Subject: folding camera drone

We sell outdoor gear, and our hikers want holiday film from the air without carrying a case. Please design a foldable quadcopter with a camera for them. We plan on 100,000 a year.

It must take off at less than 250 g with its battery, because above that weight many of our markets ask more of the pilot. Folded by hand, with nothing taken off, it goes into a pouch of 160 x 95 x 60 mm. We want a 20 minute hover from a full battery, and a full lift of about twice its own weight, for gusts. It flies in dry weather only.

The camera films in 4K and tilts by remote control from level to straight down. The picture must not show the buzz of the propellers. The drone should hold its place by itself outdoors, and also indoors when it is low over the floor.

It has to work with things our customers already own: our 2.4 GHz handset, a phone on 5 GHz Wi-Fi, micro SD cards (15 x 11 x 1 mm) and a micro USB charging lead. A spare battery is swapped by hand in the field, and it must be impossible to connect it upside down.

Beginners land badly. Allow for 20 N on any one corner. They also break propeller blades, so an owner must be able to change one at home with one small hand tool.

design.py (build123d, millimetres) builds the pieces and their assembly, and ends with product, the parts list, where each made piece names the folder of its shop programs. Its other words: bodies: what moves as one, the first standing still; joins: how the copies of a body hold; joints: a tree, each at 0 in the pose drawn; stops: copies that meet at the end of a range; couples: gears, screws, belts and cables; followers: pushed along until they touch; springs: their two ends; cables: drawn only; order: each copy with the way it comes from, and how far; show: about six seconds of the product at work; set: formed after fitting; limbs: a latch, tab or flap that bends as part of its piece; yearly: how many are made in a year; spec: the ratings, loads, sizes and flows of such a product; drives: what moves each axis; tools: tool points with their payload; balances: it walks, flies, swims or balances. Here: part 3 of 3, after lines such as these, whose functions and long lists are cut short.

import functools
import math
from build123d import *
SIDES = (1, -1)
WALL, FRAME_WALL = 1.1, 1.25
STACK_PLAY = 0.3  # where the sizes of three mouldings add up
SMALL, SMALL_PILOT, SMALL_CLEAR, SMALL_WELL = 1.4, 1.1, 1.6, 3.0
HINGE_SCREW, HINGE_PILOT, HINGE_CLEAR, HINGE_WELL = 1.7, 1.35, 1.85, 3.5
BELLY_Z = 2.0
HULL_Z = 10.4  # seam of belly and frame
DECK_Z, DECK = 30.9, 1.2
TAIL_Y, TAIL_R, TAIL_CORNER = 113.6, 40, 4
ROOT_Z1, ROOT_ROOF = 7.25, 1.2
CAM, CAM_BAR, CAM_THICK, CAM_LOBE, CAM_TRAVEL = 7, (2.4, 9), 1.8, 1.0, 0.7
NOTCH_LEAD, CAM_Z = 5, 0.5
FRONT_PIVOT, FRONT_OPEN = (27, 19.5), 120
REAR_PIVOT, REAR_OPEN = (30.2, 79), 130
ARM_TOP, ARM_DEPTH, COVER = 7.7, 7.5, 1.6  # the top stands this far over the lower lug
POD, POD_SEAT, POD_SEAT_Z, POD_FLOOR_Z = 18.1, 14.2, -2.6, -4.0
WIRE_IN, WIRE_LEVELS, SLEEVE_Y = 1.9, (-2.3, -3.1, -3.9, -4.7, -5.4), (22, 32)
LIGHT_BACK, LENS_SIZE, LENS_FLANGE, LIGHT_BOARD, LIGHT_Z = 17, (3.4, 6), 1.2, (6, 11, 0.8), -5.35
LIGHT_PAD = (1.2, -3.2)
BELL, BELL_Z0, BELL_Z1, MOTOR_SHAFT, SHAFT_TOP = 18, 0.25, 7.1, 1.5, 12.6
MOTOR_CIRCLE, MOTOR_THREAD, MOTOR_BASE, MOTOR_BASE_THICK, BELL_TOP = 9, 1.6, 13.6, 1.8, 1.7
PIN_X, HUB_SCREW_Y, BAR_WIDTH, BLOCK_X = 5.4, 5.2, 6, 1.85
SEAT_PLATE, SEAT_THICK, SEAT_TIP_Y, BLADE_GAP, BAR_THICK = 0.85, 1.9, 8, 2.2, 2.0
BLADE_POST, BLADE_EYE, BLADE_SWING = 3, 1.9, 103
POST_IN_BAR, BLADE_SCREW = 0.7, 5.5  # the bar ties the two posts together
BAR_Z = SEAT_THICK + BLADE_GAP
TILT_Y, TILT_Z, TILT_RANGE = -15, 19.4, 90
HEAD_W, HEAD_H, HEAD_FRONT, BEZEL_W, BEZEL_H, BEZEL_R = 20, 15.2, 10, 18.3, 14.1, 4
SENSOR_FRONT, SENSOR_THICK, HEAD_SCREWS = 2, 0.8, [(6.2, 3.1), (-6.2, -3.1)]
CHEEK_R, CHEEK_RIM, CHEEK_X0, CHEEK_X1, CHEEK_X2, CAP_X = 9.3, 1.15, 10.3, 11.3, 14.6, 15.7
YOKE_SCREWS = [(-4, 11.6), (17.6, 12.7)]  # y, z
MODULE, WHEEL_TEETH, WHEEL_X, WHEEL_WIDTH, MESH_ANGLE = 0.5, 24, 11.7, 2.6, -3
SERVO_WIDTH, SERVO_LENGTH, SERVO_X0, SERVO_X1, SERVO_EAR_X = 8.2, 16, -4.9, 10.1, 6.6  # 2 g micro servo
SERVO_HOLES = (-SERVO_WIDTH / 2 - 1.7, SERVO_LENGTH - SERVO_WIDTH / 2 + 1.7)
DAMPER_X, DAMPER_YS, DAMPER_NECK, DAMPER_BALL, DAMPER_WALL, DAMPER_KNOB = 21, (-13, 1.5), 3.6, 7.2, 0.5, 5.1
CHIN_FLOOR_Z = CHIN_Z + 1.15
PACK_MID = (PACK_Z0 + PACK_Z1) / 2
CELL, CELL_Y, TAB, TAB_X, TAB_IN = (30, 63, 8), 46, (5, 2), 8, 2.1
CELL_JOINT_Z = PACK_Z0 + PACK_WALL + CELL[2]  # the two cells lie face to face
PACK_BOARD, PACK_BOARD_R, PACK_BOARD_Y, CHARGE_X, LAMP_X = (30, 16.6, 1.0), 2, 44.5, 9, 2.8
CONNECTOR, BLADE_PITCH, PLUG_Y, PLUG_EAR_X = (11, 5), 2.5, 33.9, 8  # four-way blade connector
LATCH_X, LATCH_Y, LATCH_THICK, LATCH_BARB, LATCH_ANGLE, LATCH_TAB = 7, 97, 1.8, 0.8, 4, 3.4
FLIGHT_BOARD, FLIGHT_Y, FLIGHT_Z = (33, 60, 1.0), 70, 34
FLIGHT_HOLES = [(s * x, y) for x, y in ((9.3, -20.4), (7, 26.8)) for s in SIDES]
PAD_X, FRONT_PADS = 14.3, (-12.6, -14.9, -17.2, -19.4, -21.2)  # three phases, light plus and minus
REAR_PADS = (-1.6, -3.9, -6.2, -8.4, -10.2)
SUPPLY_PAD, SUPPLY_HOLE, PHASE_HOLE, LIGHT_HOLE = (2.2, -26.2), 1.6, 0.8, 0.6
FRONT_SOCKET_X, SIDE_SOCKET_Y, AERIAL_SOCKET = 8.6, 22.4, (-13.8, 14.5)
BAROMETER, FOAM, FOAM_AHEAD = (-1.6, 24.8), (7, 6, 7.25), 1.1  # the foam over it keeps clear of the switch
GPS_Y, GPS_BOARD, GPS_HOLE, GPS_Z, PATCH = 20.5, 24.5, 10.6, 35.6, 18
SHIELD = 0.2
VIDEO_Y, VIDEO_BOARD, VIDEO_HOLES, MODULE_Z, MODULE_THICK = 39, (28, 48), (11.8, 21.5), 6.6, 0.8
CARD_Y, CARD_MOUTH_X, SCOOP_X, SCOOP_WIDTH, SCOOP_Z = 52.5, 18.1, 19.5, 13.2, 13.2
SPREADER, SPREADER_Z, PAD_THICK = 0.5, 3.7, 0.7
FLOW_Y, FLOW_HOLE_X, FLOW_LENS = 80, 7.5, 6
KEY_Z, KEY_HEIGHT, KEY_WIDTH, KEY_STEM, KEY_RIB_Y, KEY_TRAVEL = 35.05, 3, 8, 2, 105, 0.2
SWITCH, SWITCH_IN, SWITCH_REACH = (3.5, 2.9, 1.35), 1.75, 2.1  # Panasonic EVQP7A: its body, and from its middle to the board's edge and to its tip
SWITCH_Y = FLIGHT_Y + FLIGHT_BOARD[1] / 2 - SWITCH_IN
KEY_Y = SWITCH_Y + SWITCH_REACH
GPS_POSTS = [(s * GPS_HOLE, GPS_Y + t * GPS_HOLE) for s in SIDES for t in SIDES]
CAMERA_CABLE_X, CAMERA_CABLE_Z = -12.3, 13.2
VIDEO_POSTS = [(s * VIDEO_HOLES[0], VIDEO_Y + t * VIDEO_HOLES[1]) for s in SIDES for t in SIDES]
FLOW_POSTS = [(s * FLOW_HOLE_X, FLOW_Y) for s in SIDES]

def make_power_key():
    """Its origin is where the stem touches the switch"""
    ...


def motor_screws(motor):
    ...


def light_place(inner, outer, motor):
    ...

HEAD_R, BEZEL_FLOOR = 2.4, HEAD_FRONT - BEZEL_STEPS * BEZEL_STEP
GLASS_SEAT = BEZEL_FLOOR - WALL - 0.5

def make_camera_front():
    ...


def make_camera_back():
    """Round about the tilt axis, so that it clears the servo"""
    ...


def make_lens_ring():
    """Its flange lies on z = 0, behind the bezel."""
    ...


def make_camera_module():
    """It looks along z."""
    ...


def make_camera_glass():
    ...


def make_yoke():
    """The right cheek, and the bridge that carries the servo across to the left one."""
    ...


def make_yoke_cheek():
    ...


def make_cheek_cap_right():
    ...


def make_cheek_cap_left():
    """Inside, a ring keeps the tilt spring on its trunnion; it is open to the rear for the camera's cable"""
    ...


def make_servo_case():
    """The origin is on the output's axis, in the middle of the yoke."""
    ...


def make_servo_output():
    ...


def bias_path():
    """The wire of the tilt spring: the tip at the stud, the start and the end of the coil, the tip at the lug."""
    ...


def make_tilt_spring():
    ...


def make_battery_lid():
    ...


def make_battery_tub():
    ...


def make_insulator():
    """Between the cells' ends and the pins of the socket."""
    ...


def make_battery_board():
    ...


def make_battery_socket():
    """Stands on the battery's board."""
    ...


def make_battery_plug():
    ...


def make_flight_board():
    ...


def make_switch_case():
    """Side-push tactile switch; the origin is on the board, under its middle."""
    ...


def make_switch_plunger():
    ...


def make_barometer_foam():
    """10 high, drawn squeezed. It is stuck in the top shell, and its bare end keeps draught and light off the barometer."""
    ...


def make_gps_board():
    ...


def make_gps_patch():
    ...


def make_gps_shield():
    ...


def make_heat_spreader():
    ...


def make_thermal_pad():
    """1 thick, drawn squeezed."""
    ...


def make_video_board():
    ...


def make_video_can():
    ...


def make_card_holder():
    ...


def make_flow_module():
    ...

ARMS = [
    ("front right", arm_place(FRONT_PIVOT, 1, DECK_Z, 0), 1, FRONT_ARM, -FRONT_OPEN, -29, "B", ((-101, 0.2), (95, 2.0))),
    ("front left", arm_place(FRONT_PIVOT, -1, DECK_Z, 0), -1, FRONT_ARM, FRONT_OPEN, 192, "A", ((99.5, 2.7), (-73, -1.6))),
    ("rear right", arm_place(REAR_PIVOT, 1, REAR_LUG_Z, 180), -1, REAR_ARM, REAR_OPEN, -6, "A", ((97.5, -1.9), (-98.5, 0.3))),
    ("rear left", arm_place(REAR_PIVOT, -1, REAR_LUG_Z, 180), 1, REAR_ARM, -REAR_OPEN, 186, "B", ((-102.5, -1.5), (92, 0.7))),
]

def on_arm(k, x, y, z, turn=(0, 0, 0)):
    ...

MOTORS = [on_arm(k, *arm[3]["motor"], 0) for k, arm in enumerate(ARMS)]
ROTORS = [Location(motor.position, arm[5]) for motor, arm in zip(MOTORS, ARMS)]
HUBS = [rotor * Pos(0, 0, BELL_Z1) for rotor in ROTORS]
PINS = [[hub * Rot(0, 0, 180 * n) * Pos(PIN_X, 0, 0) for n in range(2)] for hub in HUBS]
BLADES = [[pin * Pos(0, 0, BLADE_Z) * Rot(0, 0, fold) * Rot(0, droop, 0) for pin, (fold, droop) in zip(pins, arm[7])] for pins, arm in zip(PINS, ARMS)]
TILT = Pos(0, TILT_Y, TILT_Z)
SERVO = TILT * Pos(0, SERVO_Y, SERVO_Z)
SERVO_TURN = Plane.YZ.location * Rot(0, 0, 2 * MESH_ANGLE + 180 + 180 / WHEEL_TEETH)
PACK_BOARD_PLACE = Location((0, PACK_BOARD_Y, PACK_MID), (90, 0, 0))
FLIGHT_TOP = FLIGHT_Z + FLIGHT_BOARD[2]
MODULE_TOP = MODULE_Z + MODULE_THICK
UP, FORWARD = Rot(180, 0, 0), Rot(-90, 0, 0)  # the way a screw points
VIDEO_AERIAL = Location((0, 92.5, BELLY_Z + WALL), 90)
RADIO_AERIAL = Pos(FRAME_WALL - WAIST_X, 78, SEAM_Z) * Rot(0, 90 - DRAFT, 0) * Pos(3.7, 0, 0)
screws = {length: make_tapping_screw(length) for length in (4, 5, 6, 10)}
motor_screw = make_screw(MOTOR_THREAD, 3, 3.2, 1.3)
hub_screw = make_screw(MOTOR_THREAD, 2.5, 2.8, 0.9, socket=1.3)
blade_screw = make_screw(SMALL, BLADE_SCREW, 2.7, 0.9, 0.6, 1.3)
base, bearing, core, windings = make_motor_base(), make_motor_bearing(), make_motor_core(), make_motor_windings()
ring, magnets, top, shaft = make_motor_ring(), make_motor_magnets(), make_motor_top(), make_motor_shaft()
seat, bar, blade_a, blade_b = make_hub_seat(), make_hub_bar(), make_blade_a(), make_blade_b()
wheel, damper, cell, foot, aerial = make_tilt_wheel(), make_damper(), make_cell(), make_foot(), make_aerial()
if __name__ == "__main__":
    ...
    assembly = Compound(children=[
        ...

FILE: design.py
        *[place * magnets for place in ROTORS],  # Motor magnets
        *[place * top for place in ROTORS],  # Motor top
        *[place * shaft for place in ROTORS],  # Motor shaft
        *[place * Pos(x, y, POD_FLOOR_Z) * UP * motor_screw for place in MOTORS for x, y in motor_screws((0, 0))],  # Motor screw
        *[place * seat for place in HUBS],  # Hub seat
        *[place * Pos(0, t * HUB_SCREW_Y, SEAT_PLATE) * hub_screw for place in HUBS for t in SIDES],  # Hub screw
        *[place * blade_a for k in (1, 2) for place in BLADES[k]],  # Blade A
        *[place * blade_b for k in (0, 3) for place in BLADES[k]],  # Blade B
        *[place * Pos(0, 0, BAR_Z) * bar for place in HUBS],  # Hub bar
        *[place * Pos(0, 0, BAR_Z + BAR_THICK) * blade_screw for pins in PINS for place in pins],  # Blade screw
        TILT * make_camera_front(),  # Camera front-1
        TILT * make_camera_back(),  # Camera back-1
        TILT * Plane.XZ.offset(BEZEL_FLOOR - WALL).location * make_lens_ring(),  # Lens ring-1
        TILT * Plane.XZ.location * make_camera_module(),  # Camera module-1
        TILT * Plane.XZ.offset(GLASS_SEAT).location * make_camera_glass(),  # Camera lens-1
        *[TILT * Pos(x, 2.2 + SENSOR_THICK - SENSOR_FRONT, z) * FORWARD * screws[6] for x, z in HEAD_SCREWS],  # Camera screw
        TILT * make_yoke(),  # Yoke-1
        TILT * make_yoke_cheek(),  # Yoke cheek-1
        TILT * make_tilt_spring(),  # Tilt spring-1
        TILT * make_cheek_cap_right(),  # Cheek cap right-1
        TILT * make_cheek_cap_left(),  # Cheek cap left-1
        *[TILT * Pos(CAP_X, y, z) * Rot(0, 90, 0) * screws[5] for y, z in YOKE_SCREWS],  # Cap screw
        *[TILT * Pos(-CAP_X, y, z) * Rot(0, -90, 0) * screws[10] for y, z in YOKE_SCREWS],  # Yoke screw
        SERVO * make_servo_case(),  # Servo case-1
        SERVO * SERVO_TURN * make_servo_output(),  # Servo output-1
        *[SERVO * Pos(SERVO_EAR_X - 1, 0, z) * Rot(0, -90, 0) * screws[4] for z in SERVO_HOLES],  # Servo screw
        TILT * Plane.YZ.offset(WHEEL_X).location * wheel,  # Tilt wheel-1
        SERVO * SERVO_TURN * Pos(0, 0, WHEEL_X) * wheel,  # Tilt wheel-2
        *[Pos(s * DAMPER_X, y, CHIN_FLOOR_Z) * damper for s in SIDES for y in DAMPER_YS],  # Damper
        Location() * make_battery_tub(),  # Battery tub-1
        Location() * make_battery_lid(),  # Battery lid-1
        *[Pos(0, CELL_Y, CELL_JOINT_Z) * Rot(0, 180 * n, 0) * Pos(0, 0, -CELL[2]) * cell for n in range(2)],  # Cell
        Pos(0, CELL_Y, CELL_JOINT_Z) * make_insulator(),  # Insulator-1
        PACK_BOARD_PLACE * make_battery_board(),  # Battery board-1
        PACK_BOARD_PLACE * Pos(0, 0, PACK_BOARD[2]) * make_battery_socket(),  # Battery socket-1
        Pos(0, PLUG_Y, PACK_MID) * make_battery_plug(),  # Battery plug-1
        *[Pos(s * PLUG_EAR_X, PLUG_Y, PACK_MID + CONNECTOR[1] / 2 - 1.2) * UP * screws[5] for s in SIDES],  # Plug screw
        Pos(0, FLIGHT_Y, FLIGHT_Z) * make_flight_board(),  # Flight board-1
        *[Pos(x, FLIGHT_Y + y, FLIGHT_TOP) * screws[4] for x, y in FLIGHT_HOLES],  # Board screw
        Pos(0, SWITCH_Y, FLIGHT_TOP) * make_switch_case(),  # Switch case-1
        Pos(0, SWITCH_Y, FLIGHT_TOP) * make_switch_plunger(),  # Switch plunger-1
        Pos(BAROMETER[0], FLIGHT_Y + BAROMETER[1] - FOAM_AHEAD, FLIGHT_TOP) * make_barometer_foam(),  # Barometer foam-1
        Pos(0, KEY_Y, KEY_Z) * make_power_key(),  # Power key-1
        Pos(0, GPS_Y, DECK_Z) * make_gps_shield(),  # GPS shield-1
        Pos(0, GPS_Y, GPS_Z) * make_gps_board(),  # GPS board-1
        Pos(0, GPS_Y, GPS_Z) * make_gps_patch(),  # GPS patch-1
        *[Pos(x, y, GPS_Z + MODULE_THICK) * screws[4] for x, y in GPS_POSTS],  # GPS screw
        Pos(0, VIDEO_Y, SPREADER_Z) * make_heat_spreader(),  # Heat spreader-1
        Pos(0, VIDEO_Y, SPREADER_Z + SPREADER) * make_thermal_pad(),  # Thermal pad-1
        Pos(0, VIDEO_Y, MODULE_Z) * make_video_board(),  # Video board-1
        Pos(0, VIDEO_Y, MODULE_Z) * make_video_can(),  # Video can-1
        Pos(0, CARD_Y, MODULE_TOP) * make_card_holder(),  # Card holder-1
        Pos(0, FLOW_Y, MODULE_Z) * make_flow_module(),  # Flow module-1
        *[Pos(x, y, MODULE_TOP) * screws[4] for x, y in (*VIDEO_POSTS, *FLOW_POSTS)],  # Module screw
        VIDEO_AERIAL * aerial,  # Video aerial-1
        RADIO_AERIAL * aerial,  # Radio aerial-1
    ])


def copies(name, *numbers):
    return [f"{name}-{n}" for n in numbers or (1,)]


def each(name, k, count):
    """The copies of a piece that belong to arm k."""
    return copies(name, *range(count * k + 1, count * (k + 1) + 1))


def spot(place):
    return [round(v, 3) for v in place.position]


def made(material, finish, *names):
    return {name: {"folder": name.lower().replace(" ", "_"), "material": material, "finish": finish} for name in names}


def bought(name, material, finish, grams, **more):
    return {"bought": name, "material": material, "finish": finish, "grams": grams, **more}


def thread(male, d, pitch, start, end):
    return {"male": male, "d": d, "pitch": pitch, "from": list(start), "to": list(end)}


def put(names, way=None, travel=30):
    return {"put": names, "from": list(way), "travel": travel} if way else {"put": names}


ABOVE, BELOW, FRONT, BEHIND, RIGHT, LEFT = (0, 0, 1), (0, 0, -1), (0, -1, 0), (0, 1, 0), (1, 0, 0), (-1, 0, 0)
GREY, DARK, BLACK = "#c6ccc4 plastic", "#45484a plastic", "#2f3131 plastic"
MOTOR = "brushless outrunner motor 1404, 2750 KV, 7.7 V, 4 A, shaft 1.5"
SERVO_UNIT = "micro servo 2 g, 5 V 0.2 A, plastic gears, potentiometer, 0.025 N m"
CAMERA_UNIT = "camera module 4K, lens M7 of 90 degrees corner to corner, 3.3 V 0.3 W"
GPS_UNIT = "GPS module with 18 x 18 patch, 3.3 V 0.15 W"
VIDEO_UNIT = "5 GHz Wi-Fi video module with push-push micro SD holder, 5 V 2 W"
SWITCH_UNIT = "tactile switch EVQP7A, 3.5 x 2.9, side push, 2.2 N"
NAMES = [arm[0] for arm in ARMS]
ARM_COPIES = [f"{name.capitalize().replace(' ', ' arm ')}-1" for name in NAMES]
COVER_COPIES = [f"{name.capitalize().replace(' ', ' cover ')}-1" for name in NAMES]
BLADE_COPIES = [copies("Blade B", 1, 2), copies("Blade A", 1, 2), copies("Blade A", 3, 4), copies("Blade B", 3, 4)]
LUGS = ["Middle frame-1", "Middle frame-1", "Belly shell-1", "Belly shell-1"]
STATORS = [[*each("Motor base", k, 1), *each("Motor bearing", k, 2), *each("Motor core", k, 1), *each("Motor windings", k, 1)] for k in range(4)]
BELLS = [[f"Motor {name}-{k + 1}" for name in ("top", "ring", "magnets", "shaft")] for k in range(4)]
PACK = ["Battery tub-1", "Battery lid-1", "Cell-1", "Cell-2", "Insulator-1", "Battery board-1", "Battery socket-1"]
HEAD = ["Camera front-1", "Camera back-1", "Lens ring-1", "Camera module-1", "Camera lens-1", "Camera screw-1", "Camera screw-2"]

ARMS_OPEN = {f"{name} arm": arm[4] for name, arm in zip(NAMES, ARMS)}
BLADES_OPEN = {f"{name} blade {n + 1}": -arm[7][n][0] for name, arm in zip(NAMES, ARMS) for n in range(2)}
bodies, joints, stops = {"hull": ["Middle frame-1"]}, [], []
for k, (name, place, hand, sizes, swing, hub, kind, folds) in enumerate(ARMS):
    bodies[f"{name} arm"] = [ARM_COPIES[k], COVER_COPIES[k], *each("Cover screw", k, 2), *each("Light lens", k, 1), *each("Light board", k, 1),
                             *STATORS[k], *each("Motor screw", k, 4), *each("Hinge spring", k, 1), *each("Wire sleeve", k, 1)]
    bodies[f"{name} cam"] = each("Hinge cam", k, 1)
    bodies[f"{name} rotor"] = [*BELLS[k], *each("Hub seat", k, 1), *each("Hub screw", k, 2), *each("Hub bar", k, 1), *each("Blade screw", k, 2)]
    before = {"front left arm": FRONT_OPEN} if k == 0 else {}  # its blades lie over those of the right arm
    joints += [
        {"name": f"{name} arm", "type": "hinge", "on": "hull", "moves": f"{name} arm", "at": spot(on_arm(k, 0, 0, -ARM_DEPTH / 2)), "axis": ABOVE,
         "range": sorted((0, swing)), "holds_by": [f"Hinge cam-{k + 1}", LUGS[k]], **({"after": before} if before else {})},
        {"name": f"{name} cam", "type": "slide", "on": f"{name} arm", "moves": f"{name} cam", "at": spot(on_arm(k, 0, 0, CAM_Z - ARM_TOP)), "axis": ABOVE, "range": [0, CAM_TRAVEL]},
        {"name": f"{name} rotor", "type": "hinge", "on": f"{name} arm", "moves": f"{name} rotor", "at": spot(MOTORS[k]), "axis": ABOVE, "after": ARMS_OPEN}]
    stops += [{"joint": f"{name} arm", "at": end, "between": [ARM_COPIES[k], LUGS[k]]} for end in (0, swing)]
    for n, (fold, _) in enumerate(folds):
        blade, other = f"{name} blade {n + 1}", f"{name} blade {2 - n}"
        bodies[blade] = [BLADE_COPIES[k][n]]
        joints.append({"name": blade, "type": "hinge", "on": f"{name} rotor", "moves": blade, "at": spot(BLADES[k][n]), "axis": ABOVE,
                       "range": [-BLADE_SWING - fold, BLADE_SWING - fold], "after": {**ARMS_OPEN, other: BLADES_OPEN[other]}})
bodies.update({"camera": [*HEAD, "Tilt wheel-1"], "servo": ["Servo output-1", "Tilt wheel-2"], "battery": PACK, "key": ["Power key-1"], "plunger": ["Switch plunger-1"]})
joints += [
    {"name": "tilt", "type": "hinge", "on": "hull", "moves": "camera", "at": spot(TILT), "axis": RIGHT, "range": [0, TILT_RANGE]},
    {"name": "servo", "type": "hinge", "on": "hull", "moves": "servo", "at": spot(SERVO * Pos(CHEEK_X0, 0, 0)), "axis": RIGHT},
    {"name": "battery", "type": "slide", "on": "hull", "moves": "battery", "at": [0, CELL_Y, PACK_MID], "axis": BEHIND, "range": [0, 85], "comes_out": True,
     "after": {"latch": -LATCH_ANGLE}, "holds_by": ["Battery tray-1", "Battery tub-1"]},
    {"name": "key", "type": "slide", "on": "hull", "moves": "key", "at": [0, KEY_RIB_Y, KEY_Z + KEY_HEIGHT / 2], "axis": FRONT, "range": [-STACK_PLAY, KEY_TRAVEL]},
    {"name": "plunger", "type": "slide", "on": "hull", "moves": "plunger", "at": [0, SWITCH_Y + 1, FLIGHT_TOP + SWITCH[2] / 2], "axis": FRONT, "range": [0, KEY_TRAVEL]}]


def arm_steps(k):
    return {"group": f"{NAMES[k]} arm", "steps": [
        put([ARM_COPIES[k]]), *(put(each(f"Hinge {piece}", k, 1), BELOW) for piece in ("spring", "cam", "rivet")),
        put(STATORS[k] + BELLS[k], ABOVE), put(each("Motor screw", k, 4), BELOW), put(each("Wire sleeve", k, 1), BELOW),
        {"group": f"{NAMES[k]} cover", "steps": [put([COVER_COPIES[k]]), put(each("Light lens", k, 1), ABOVE), put(each("Light board", k, 1), ABOVE)]},
        put([f"@{NAMES[k]} cover"], BELOW), put(each("Cover screw", k, 2), BELOW, 45), *(propeller_steps(k) if k > 1 else [])]}


def propeller_steps(k):
    lower_first = sorted(range(2), key=lambda n: -ARMS[k][7][n][1]) if k != 1 else (1, 0)
    return [put(each("Hub seat", k, 1), ABOVE), put(each("Hub screw", k, 2), ABOVE), *(put([BLADE_COPIES[k][n]], ABOVE) for n in lower_first),
            put(each("Hub bar", k, 1), ABOVE), put(each("Blade screw", k, 2), ABOVE)]


REAR_ASIDE = {copy: [s * 40, 0, 0] for k, s in zip((2, 3), SIDES) for body in bodies if body.startswith(NAMES[k]) for copy in bodies[body]}
order = [
    put(["Middle frame-1"]), put(["Battery plug-1"], BELOW), put(copies("Plug screw", 1, 2), BELOW),
    {"group": "gimbal", "steps": [
        put(["Yoke-1"]), put(["Servo case-1", "Servo output-1"], LEFT), put(each("Servo screw", 0, 2), LEFT),
        {"group": "head", "steps": [put(["Camera front-1"]), put(["Lens ring-1"], BEHIND), put(["Camera module-1", "Camera lens-1"], BEHIND),
                                    put(["Camera back-1"], BEHIND), put(each("Camera screw", 0, 2), BEHIND)]},
        put(["@head"], LEFT, 40), put(["Yoke cheek-1"], LEFT), put(["Tilt spring-1"], LEFT), put(["Cheek cap left-1"], LEFT), put(each("Yoke screw", 0, 2), LEFT),
        put(["Tilt wheel-1"], RIGHT), put(["Tilt wheel-2"], RIGHT), put(["Cheek cap right-1"], RIGHT), put(each("Cap screw", 0, 2), RIGHT),
        put(each("Damper", 0, 4), BELOW)]},
    put(["@gimbal"], ABOVE, 40),
    {"put": ["Grille right-1", "Grille left-1"], "path": [[0, 1.5, 0], [0, 0, 20]]},
    {"put": ["Radio aerial-1"], "path": [[1, 0, 0], [0, 0, 20]]}, put(["GPS shield-1"], ABOVE), put(["GPS board-1", "GPS patch-1"], ABOVE), put(each("GPS screw", 0, 4), ABOVE),
    {"group": "flight board", "steps": [put(["Flight board-1"]), put(["Switch case-1", "Switch plunger-1"], ABOVE)]},
    put(["@flight board"], ABOVE), put(each("Board screw", 0, 4), ABOVE), put(["Power key-1"], ABOVE),
    arm_steps(2), put(["@rear right arm"], BELOW, 45), arm_steps(3), put(["@rear left arm"], BELOW, 45),
    {"group": "belly", "steps": [
        put(["Belly shell-1"]), put(["Heat spreader-1", "Flow module-1", "Video aerial-1"], ABOVE), put(["Thermal pad-1"], ABOVE),
        put(["Video board-1", "Video can-1", "Card holder-1"], ABOVE), put(each("Module screw", 0, 6), ABOVE), put(["Battery tray-1"], ABOVE)]},
    put(["@belly"], BELOW), put(each("Belly screw", 0, 6) + each("Rear hinge screw", 0, 2), BELOW),
    arm_steps(0), put(["@front right arm"], ABOVE, 60), arm_steps(1), put(["@front left arm"], ABOVE, 60),
    {"group": "top", "steps": [put(["Top shell-1"]), put(["Barometer foam-1"], BELOW)]},
    # All wires are soldered and plugged to the flight board before the top shell closes over it.
    put(["@top"], ABOVE), put(copies("Top screw", 3, 4), BELOW, 45),
    {**put(copies("Top screw", 1, 2) + each("Front hinge screw", 0, 2), BELOW, 45), "aside": REAR_ASIDE},
    put(each("Foot", 0, 4), BELOW),
    *propeller_steps(0), *propeller_steps(1),
    {"group": "pack", "steps": [
        put(["Battery tub-1"]),
        {"group": "cells", "steps": [put(["Battery board-1"]), put(["Battery socket-1"], FRONT), put(["Cell-1"], BEHIND), put(["Cell-2"], BEHIND), put(["Insulator-1"], ABOVE)]},
        put(["@cells"], ABOVE), put(["Battery lid-1"], ABOVE)]},
    put(["@pack"], BEHIND, 90)]


def cable(d, colour, *stations):
    """Each station: a body, a point and the way that the cable runs there."""
    return {"d": d, "finish": f"{colour} rubber", "through": [[body, [round(v, 2) for v in at], [round(v, 3) for v in Vector(way).normalized()]] for body, at, way in stations]}


def arm_wire(k, n):
    """Wire n of arm k, from the motor (0 to 2) or the light (3 plus, 4 minus) round the hinge's barrel and through a slack bow to its pad."""
    name, place, hand, sizes = ARMS[k][:4]
    s, along = (1, -1)[k % 2], (1, -1)[k // 2]
    (mx, my), (lx, ly), flank, z = sizes["motor"], light_place(**sizes), sizes["inner"] + WIRE_IN, WIRE_LEVELS[n]

    def local(body, x, y, height, way):
        return body, spot(on_arm(k, x, y, height)), (s * way[0], along * way[1], way[2])

    arm = f"{name} arm"
    if n < 3:
        x = min(mx, sizes["outer"] - 2.3) + (n - 1) * 0.75
        run = [local(arm, x, my - 5.7, -0.3, BELOW), local(arm, x, my - 8.1, -2.7, FRONT), local(arm, flank, ly - 4, z, FRONT)]
    else:
        x = lx - hand * (1, -1)[n - 3] * LIGHT_PAD[0]  # the board lies face down, and the same way round in all four arms
        y = ly + LIGHT_PAD[1]
        run = [local(arm, x, y, LIGHT_Z + LIGHT_BOARD[2], ABOVE), local(arm, x, y - 1.9, -2.9, FRONT), local(arm, flank, y - 18, z, FRONT)]
    run += [local(arm, flank, 9, z, FRONT), local(arm, -3.85, 3.2, z, (-0.64, -0.77, 0)), local("hull", -9.5, -4.2, z, LEFT), local("hull", -12.8, -0.9, z, BEHIND)]
    level = place.position.Z + z
    if k < 2:
        y, rise = FLIGHT_Y + FRONT_PADS[n], 5 - 0.78 * n
        run += [("hull", (s * PAD_X, 26, level), BEHIND), ("hull", (s * PAD_X, 38.5, FLIGHT_TOP + rise), BEHIND), ("hull", (s * PAD_X, y - rise, FLIGHT_TOP + rise), BEHIND)]
    else:
        y, bend = FLIGHT_Y + REAR_PADS[n], (RISER_X - PAD_X) / 2
        foot = y + 2  # behind the scoop of the card slot
        run += [("hull", (s * RISER_X, foot + 2.6, level), FRONT), ("hull", (s * RISER_X, foot, level + 2.6), ABOVE), ("hull", (s * RISER_X, y, DECK_Z - DECK), ABOVE),
                ("hull", (s * RISER_X, y, FLIGHT_TOP), ABOVE),
                ("hull", (s * (PAD_X + bend), y, FLIGHT_TOP + bend), (-s, 0, 0))]
    return cable(0.7 if n < 3 else 0.5, ("black", "white", "red", "orange", "blue")[n], *run, ("hull", (s * PAD_X, y, FLIGHT_TOP), BELOW))


def on_hull(*stations):
    return [("hull", at, way) for at, way in stations]


def lead(colours, hand, stations):
    """Cores side by side. Where the lead runs lengthwise they lie across the hull, elsewhere along it."""
    def core(aside):
        return [(body, (x + hand * aside, y, z) if abs(way[1]) > 0.4 else (x, y + aside, z), way) for body, (x, y, z), way in stations]
    return [cable(0.45, colour, *core((n - (len(colours) - 1) / 2) * 0.5)) for n, colour in enumerate(colours)]


def riser(s):
    """From the belly up beside the battery to a socket at the side of the flight board, into which its flat plug is pressed from above."""
    y = FLIGHT_Y + SIDE_SOCKET_Y
    return on_hull(((s * (RISER_X - 3.4), y, 6), (s, 0, 0)), ((s * RISER_X, y, 9.4), ABOVE), ((s * RISER_X, y, FLIGHT_TOP - 2.3), ABOVE), ((s * (RISER_X - 3.2), y, FLIGHT_TOP + 0.9), (-s, 0, 0)))


RISER_X, FOUR_CORES = 19, ("black", "red", "yellow", "white")
SOCKET_Z, SOCKET_Y, PLUG_Z = FLIGHT_TOP + 1.5, FLIGHT_Y - FLIGHT_BOARD[1] / 2 + 0.6, MODULE_TOP + 0.75
# Supply: two cells, 7.7 V, through the pack's protector (it trips from 25 A) and 20 A fuse, the blade connector and two 20 AWG leads to the flight board; 5.5 A in flight.
# A shunt at the inlet tells the processor the current, which it holds to 15 A by the throttles; each motor's controller cuts its bridge when the rotor stalls.
# That current is for bursts: each controller reads its own temperature and throttles back from 100 C.
# 7.7 V: four three-phase bridges of 5 A, each with its own controller; three 28 AWG wires to each motor, 1.8 A in the hover, 3.5 A at most.
# 5 V, 2 A, stepped down from it and switched on by the power key: tilt servo (three-core lead), video module (five-core lead and plug, which fits no other socket), which feeds the camera by two coaxial bundles.
# 3.3 V, 0.6 A, from the 5 V: processor, inertial sensor, barometer, compass, radio (coaxial lead to its aerial), GPS, flow module (four-core leads), four lights (two wires each).
# In each lead the black or brown core is ground, on pin 1 of its socket, and the red one the supply, on pin 2.
# There is no brake and no stop button: the processor cuts the bridges, and taking out the pack isolates everything.
cables = [
    *(arm_wire(k, n) for k in range(4) for n in range(5)),
    *(cable(1.5, colour, *on_hull(((s * SUPPLY_PAD[0], PLUG_Y + 0.3, PACK_MID + CONNECTOR[1] / 2), ABOVE), ((s * SUPPLY_PAD[0], PLUG_Y + 0.3, FLIGHT_TOP), ABOVE),
                                  ((s * SUPPLY_PAD[0], PLUG_Y + 5.1, FLIGHT_TOP + 4.8), BEHIND), ((s * SUPPLY_PAD[0], FLIGHT_Y + SUPPLY_PAD[1], FLIGHT_TOP), BELOW)))
      for s, colour in ((1, "red"), (-1, "black"))),
    *lead(("brown", "red", "orange"), 1, on_hull(((SERVO_X0, -4.5, 28.6), LEFT), ((-7.7, -1.7, 28.6), BEHIND), ((-7.7, 2.5, 28.6), BEHIND), ((-7.7, 5.6, 30.4), (0, 0.5, 0.87)),
                                 ((-7.7, 8.7, 32.2), BEHIND), ((-7.7, 30, 32.2), BEHIND), ((-FRONT_SOCKET_X, SOCKET_Y, SOCKET_Z), BEHIND))),
    *lead(FOUR_CORES, 1, on_hull(((5.8, GPS_Y + 12, GPS_Z - 1), BEHIND), ((FRONT_SOCKET_X, SOCKET_Y, SOCKET_Z), BEHIND))),
    cable(0.6, "black", *on_hull(((4, GPS_Y - 10, DECK_Z + SHIELD + 0.3), FRONT), ((4, GPS_Y - 14, GPS_Z - 0.7), ABOVE), ((4, GPS_Y - 12, GPS_Z + MODULE_THICK + 0.3), BEHIND))),  # grounds the shield
    *(cable(0.7, colour, ("camera", (-3, TILT_Y, TILT_Z + dz), LEFT), ("camera", (-8, TILT_Y, TILT_Z + dz), LEFT),
            *on_hull(((-11.8, TILT_Y, TILT_Z + dz), LEFT), ((-14, TILT_Y + 2.2, TILT_Z + dz), BEHIND), ((-14, TILT_Y + 6, TILT_Z + dz), BEHIND), ((-12.9, 3, CAMERA_CABLE_Z + 0.6 + dz), BEHIND),
                     ((CAMERA_CABLE_X, 9, CAMERA_CABLE_Z + dz), BEHIND), ((-7, VIDEO_Y - 15, PLUG_Z + dz), BEHIND))) for colour, dz in (("black", 0.38), ("grey", -0.38))),
    *lead((*FOUR_CORES, "grey")[::-1], 1, on_hull(((-6, VIDEO_Y + 23.5, PLUG_Z), BEHIND), ((-11.8, 76, 6.5), BEHIND), ((-11.8, 88.7, 6), BEHIND)) + riser(-1)),
    *lead(FOUR_CORES, -1, on_hull(((0, FLOW_Y + 6.5, PLUG_Z), BEHIND), ((6, FLIGHT_Y + SIDE_SOCKET_Y, 7.6), RIGHT)) + riser(1)),
    cable(0.8, "black", *on_hull(((1.3, VIDEO_Y + 23.6, PLUG_Z), BEHIND), ((7, 68.3, 7), RIGHT), ((12, 73.3, 5.5), BEHIND), ((11.5, 84, 4.2), BEHIND), ((10, 92, BELLY_Z + WALL + 0.7), BEHIND))),
    cable(0.8, "black", *on_hull(((AERIAL_SOCKET[0] - 1, FLIGHT_Y + AERIAL_SOCKET[1], FLIGHT_TOP + 1.3), LEFT), ((-19.3, FLIGHT_Y + AERIAL_SOCKET[1] - 4.7, FLIGHT_TOP + 0.5), FRONT))),
]

product = {
    "name": "Folding camera quadcopter",
    "yearly": 100000,
    "pieces": {
        **made("ABS", GREY, "Top shell", "Middle frame", "Belly shell", "Battery tray", "Power key", "Battery lid"),
        "Battery tub": {**made("ABS", GREY, "Battery tub")["Battery tub"], "set": True},  # its energy director melts in the weld
        **made("PA6-GF30", GREY, *(name[:-2] for name in ARM_COPIES + COVER_COPIES)),
        **made("ABS", "#5a5c5e plastic", "Grille right", "Grille left"),
        **made("ABS", DARK, "Camera front", "Camera back", "Lens ring", "Yoke", "Yoke cheek", "Cheek cap right", "Cheek cap left"),
        **made("acetal (POM)", "white plastic", "Hinge cam", "Tilt wheel"),
        **made("PA6-GF30", BLACK, "Hub seat", "Hub bar"),
        **made("PA6-GF30", "#606062 plastic", "Blade A", "Blade B"),
        **made("PC", "clear", "Light lens"),
        **made("silicone", "black rubber", "Damper"),
        **made("spring steel", "steel", "Hinge spring", "Tilt spring"),
        **made("aluminium 1050-H14", "aluminium", "Heat spreader"),
        **made("brass C260", "brass", "GPS shield"),
        **made("FR4", "green", "Flight board", "Battery board", "Light board"),
        "Motor base": bought(MOTOR, "aluminium", "black anodised", 0.7, threads=[
            thread(False, MOTOR_THREAD, 0.35, (x, y, POD_SEAT_Z), (x, y, POD_SEAT_Z + MOTOR_BASE_THICK)) for x, y in motor_screws((0, 0))]),
        "Motor bearing": bought(MOTOR, "steel", "steel", 0.12),
        "Motor core": bought(MOTOR, "silicon steel", "dark green paint", 1.9),
        "Motor windings": bought(MOTOR, "copper", "copper", 1.3),
        "Motor ring": bought(MOTOR, "steel", "nickel", 2.0),
        "Motor magnets": bought(MOTOR, "neodymium", "nickel", 1.5),
        "Motor top": bought(MOTOR, "aluminium", "black anodised", 0.6, threads=[
            thread(False, MOTOR_THREAD, 0.35, (0, t * HUB_SCREW_Y, BELL_Z1), (0, t * HUB_SCREW_Y, BELL_Z1 - BELL_TOP)) for t in SIDES]),
        "Motor shaft": bought(MOTOR, "steel", "steel", 0.23),
        "Servo case": bought(SERVO_UNIT, "nylon", "black plastic", 2.1),
        "Servo output": bought(SERVO_UNIT, "acetal", "white plastic", 0.1),
        "Camera module": bought(CAMERA_UNIT, "FR4", "black plastic", 1.8),
        "Camera lens": bought(CAMERA_UNIT, "glass", "#0f1f1c plastic", 0.1),
        "GPS board": bought(GPS_UNIT, "FR4", "blue plastic", 2.6),
        "GPS patch": bought(GPS_UNIT, "ceramic", "#d8c39a plastic", 5.6),
        "Video board": bought(VIDEO_UNIT, "FR4", "blue plastic", 5),
        "Video can": bought(VIDEO_UNIT, "steel", "nickel", 2),
        "Card holder": bought(VIDEO_UNIT, "steel", "nickel", 0.5),
        "Flow module": bought("optical flow module, 3.3 V 0.1 W", "FR4", "black plastic", 1.2),
        "Video aerial": bought("self-adhesive strip aerial 5 GHz, 22 x 5, coaxial lead", "polyimide", "black plastic", 0.2),
        "Radio aerial": bought("self-adhesive strip aerial 2.4 GHz, 22 x 5, coaxial lead", "polyimide", "black plastic", 0.2),
        "Thermal pad": bought("thermal pad 18 x 24 x 1", "silicone", "light blue rubber", 0.9),
        "Barometer foam": bought("open-cell foam block 7 x 6 x 10, black, self-adhesive at one end", "foam", "black rubber", 0.02),
        "Hinge rivet": bought("tubular rivet 4.6 x 0.3 x 8, small head, steel", "steel", "zinc steel", 0.28, set=True),
        "Wire sleeve": bought("heat-shrink sleeve 3 x 10, adhesive-lined", "polyolefin", "black rubber", 0.04),
        "Cell": bought("lithium polymer pouch cell 803063, 3.85 V, 1820 mAh, 15 C, tabs", "lithium polymer", "aluminium", 32),
        "Insulator": bought("self-adhesive fish paper 10 x 14 x 0.3", "paper", "green plastic", 0.05),

        "Battery socket": bought("battery blade socket, 4 way, pitch 2.5, 10 A a blade", "nylon", "black plastic", 0.7),
        "Battery plug": bought("battery blade plug with ears, 4 way, pitch 2.5, 10 A a blade", "nylon", "black plastic", 0.7),
        "Switch case": bought(SWITCH_UNIT, "nylon", "nickel", 0.1),
        "Switch plunger": bought(SWITCH_UNIT, "nylon", "black plastic", 0.01),
        "Foot": {"bought": "FOOT 6x2"},
        "Motor screw": {"bought": "ISO7045 M1.6x3"},  # with a locking patch
        "Hub screw": bought("low-head socket screw M1.6 x 2.5, black, with locking patch", "steel", "blackened steel", 0.07, threads=[thread(True, MOTOR_THREAD, 0.35, (0, 0, 0), (0, 0, -2.5))]),
        "Blade screw": bought("thread-forming socket screw 1.4 x 5.5, black", "steel", "blackened steel", 0.09, threads=[thread(True, SMALL, -0.45, (0, 0, 0), (0, 0, -BLADE_SCREW))]),
        **{name: bought(f"thread-forming pan-head screw 1.4 x {length}, A2, non-magnetic beside the compass", "stainless steel 304", "steel", 0.08,
                        threads=[thread(True, SMALL, -0.45, (0, 0, 0), (0, 0, -length))]) for name, length in (("Board screw", 4), ("Top screw", 5))},
        **{name: bought("thread-forming wafer-head screw 1.7 x 8", "steel", "zinc steel", 0.14, threads=[thread(True, HINGE_SCREW, -0.64, (0, 0, 0), (0, 0, -8))])
           for name in ("Front hinge screw", "Rear hinge screw")},
        **{name: {"bought": "TAPPING 1.4x4"} for name in ("Cover screw", "Servo screw", "GPS screw", "Module screw")},
        **{name: {"bought": "TAPPING 1.4x5"} for name in ("Cap screw", "Plug screw")},
        **{name: {"bought": "TAPPING 1.4x6"} for name in ("Belly screw", "Camera screw")},
        "Yoke screw": {"bought": "TAPPING 1.4x10"},
    },
    "bodies": bodies,
    "joins": [
        *([name, "Middle frame-1", "glue"] for name in ("Grille right-1", "Grille left-1", "GPS shield-1", "Radio aerial-1")),
        *([name, "Belly shell-1", "glue"] for name in ("Video aerial-1", *each("Foot", 0, 4))),
        ["Thermal pad-1", "Heat spreader-1", "glue"], ["Lens ring-1", "Camera front-1", "glue"], ["Insulator-1", "Cell-1", "glue"],
        ["Barometer foam-1", "Top shell-1", "glue"],
        *([f"Light {piece}-{k + 1}", COVER_COPIES[k], "glue"] for k in range(4) for piece in ("lens", "board")),
        *([f"Wire sleeve-{k + 1}", ARM_COPIES[k], "glue"] for k in range(4)),
        *([name, held, "snap"] for k, name in enumerate(each("Damper", 0, 4)) for held in ("Middle frame-1", ("Yoke-1", "Yoke cheek-1")[k // 2])),
        ["Switch case-1", "Flight board-1", "solder"],
        *([name, "Battery board-1", "solder"] for name in ("Battery socket-1", "Cell-1", "Cell-2")),
        ["Cell-1", "Battery tub-1", "glue"], ["Cell-2", "Cell-1", "glue"],
        ["Battery lid-1", "Battery tub-1", "weld"],  # ultrasonic
    ],
    "joints": joints,
    "stops": stops,
    "couples": [{"follows": "servo", "drive": "tilt", "ratio": -1, "between": ["Tilt wheel-2", "Tilt wheel-1"]}],
    "followers": [*({"joint": f"{name} cam", "between": [f"Hinge cam-{k + 1}", LUGS[k]], "toward": -1} for k, name in enumerate(NAMES)),
                  {"joint": "plunger", "between": ["Switch plunger-1", "Power key-1"], "toward": -1}],
    "springs": [*({"copy": f"Hinge spring-{k + 1}", "from": [f"{name} cam", spot(on_arm(k, 0, 0, CAM_Z + CAM_THICK - ARM_TOP))],
                   "to": [f"{name} arm", spot(on_arm(k, 0, 0, ROOT_Z1 - ROOT_ROOF - ARM_TOP))]} for k, name in enumerate(NAMES)),
                {"copy": "Tilt spring-1", "from": ["hull", spot(TILT * Pos(bias_path()[0]))], "to": ["camera", spot(TILT * Pos(bias_path()[-1]))]}],
    "limbs": [{"name": "latch", "of": "Battery tray-1", "box": [[-LATCH_X - 0.5, LATCH_Y, HULL_Z - 3], [LATCH_X + 0.5, TAIL_Y + 6, HULL_Z + 2]],
               "at": [0, LATCH_Y, HULL_Z - LATCH_THICK / 2], "axis": RIGHT, "range": [-LATCH_ANGLE, 0]}],
    "drives": [*({"joint": f"{name} rotor", "by": [f"Motor core-{k + 1}", f"Motor magnets-{k + 1}"], "rated": 0.008, "peak": 0.011, "speed": 90000} for k, name in enumerate(NAMES)),
               {"joint": "tilt", "by": ["Servo case-1", "Servo output-1"], "rated": 0.008, "peak": 0.024, "speed": 30}],
    "tools": [{"on": "Camera front-1", "at": [0, TILT_Y - HEAD_FRONT, TILT_Z], "payload_kg": 0}],
    "balances": True,
    "cables": cables,
    "order": order,
    "show": [
        {"move": {"front left arm": FRONT_OPEN}, "seconds": 0.6},
        {"move": {"front right arm": -FRONT_OPEN}, "seconds": 0.6},
        {"move": {"rear right arm": REAR_OPEN, "rear left arm": -REAR_OPEN}, "seconds": 0.8},
        {"move": BLADES_OPEN, "seconds": 0.8},
        {"move": {**{f"{arm[0]} rotor": 1080 if arm[6] == "A" else -1080 for arm in ARMS}, "tilt": TILT_RANGE}, "seconds": 2, "steady": True},
        {"move": {**{f"{arm[0]} rotor": 1800 if arm[6] == "A" else -1800 for arm in ARMS}, "tilt": 20}, "seconds": 1.4, "steady": True}],
    "spec": {"grams": 245, "volts": 7.7, "watts": 42, "run_hours": 0.33},  # the mass is an estimate for the 250 g class
}
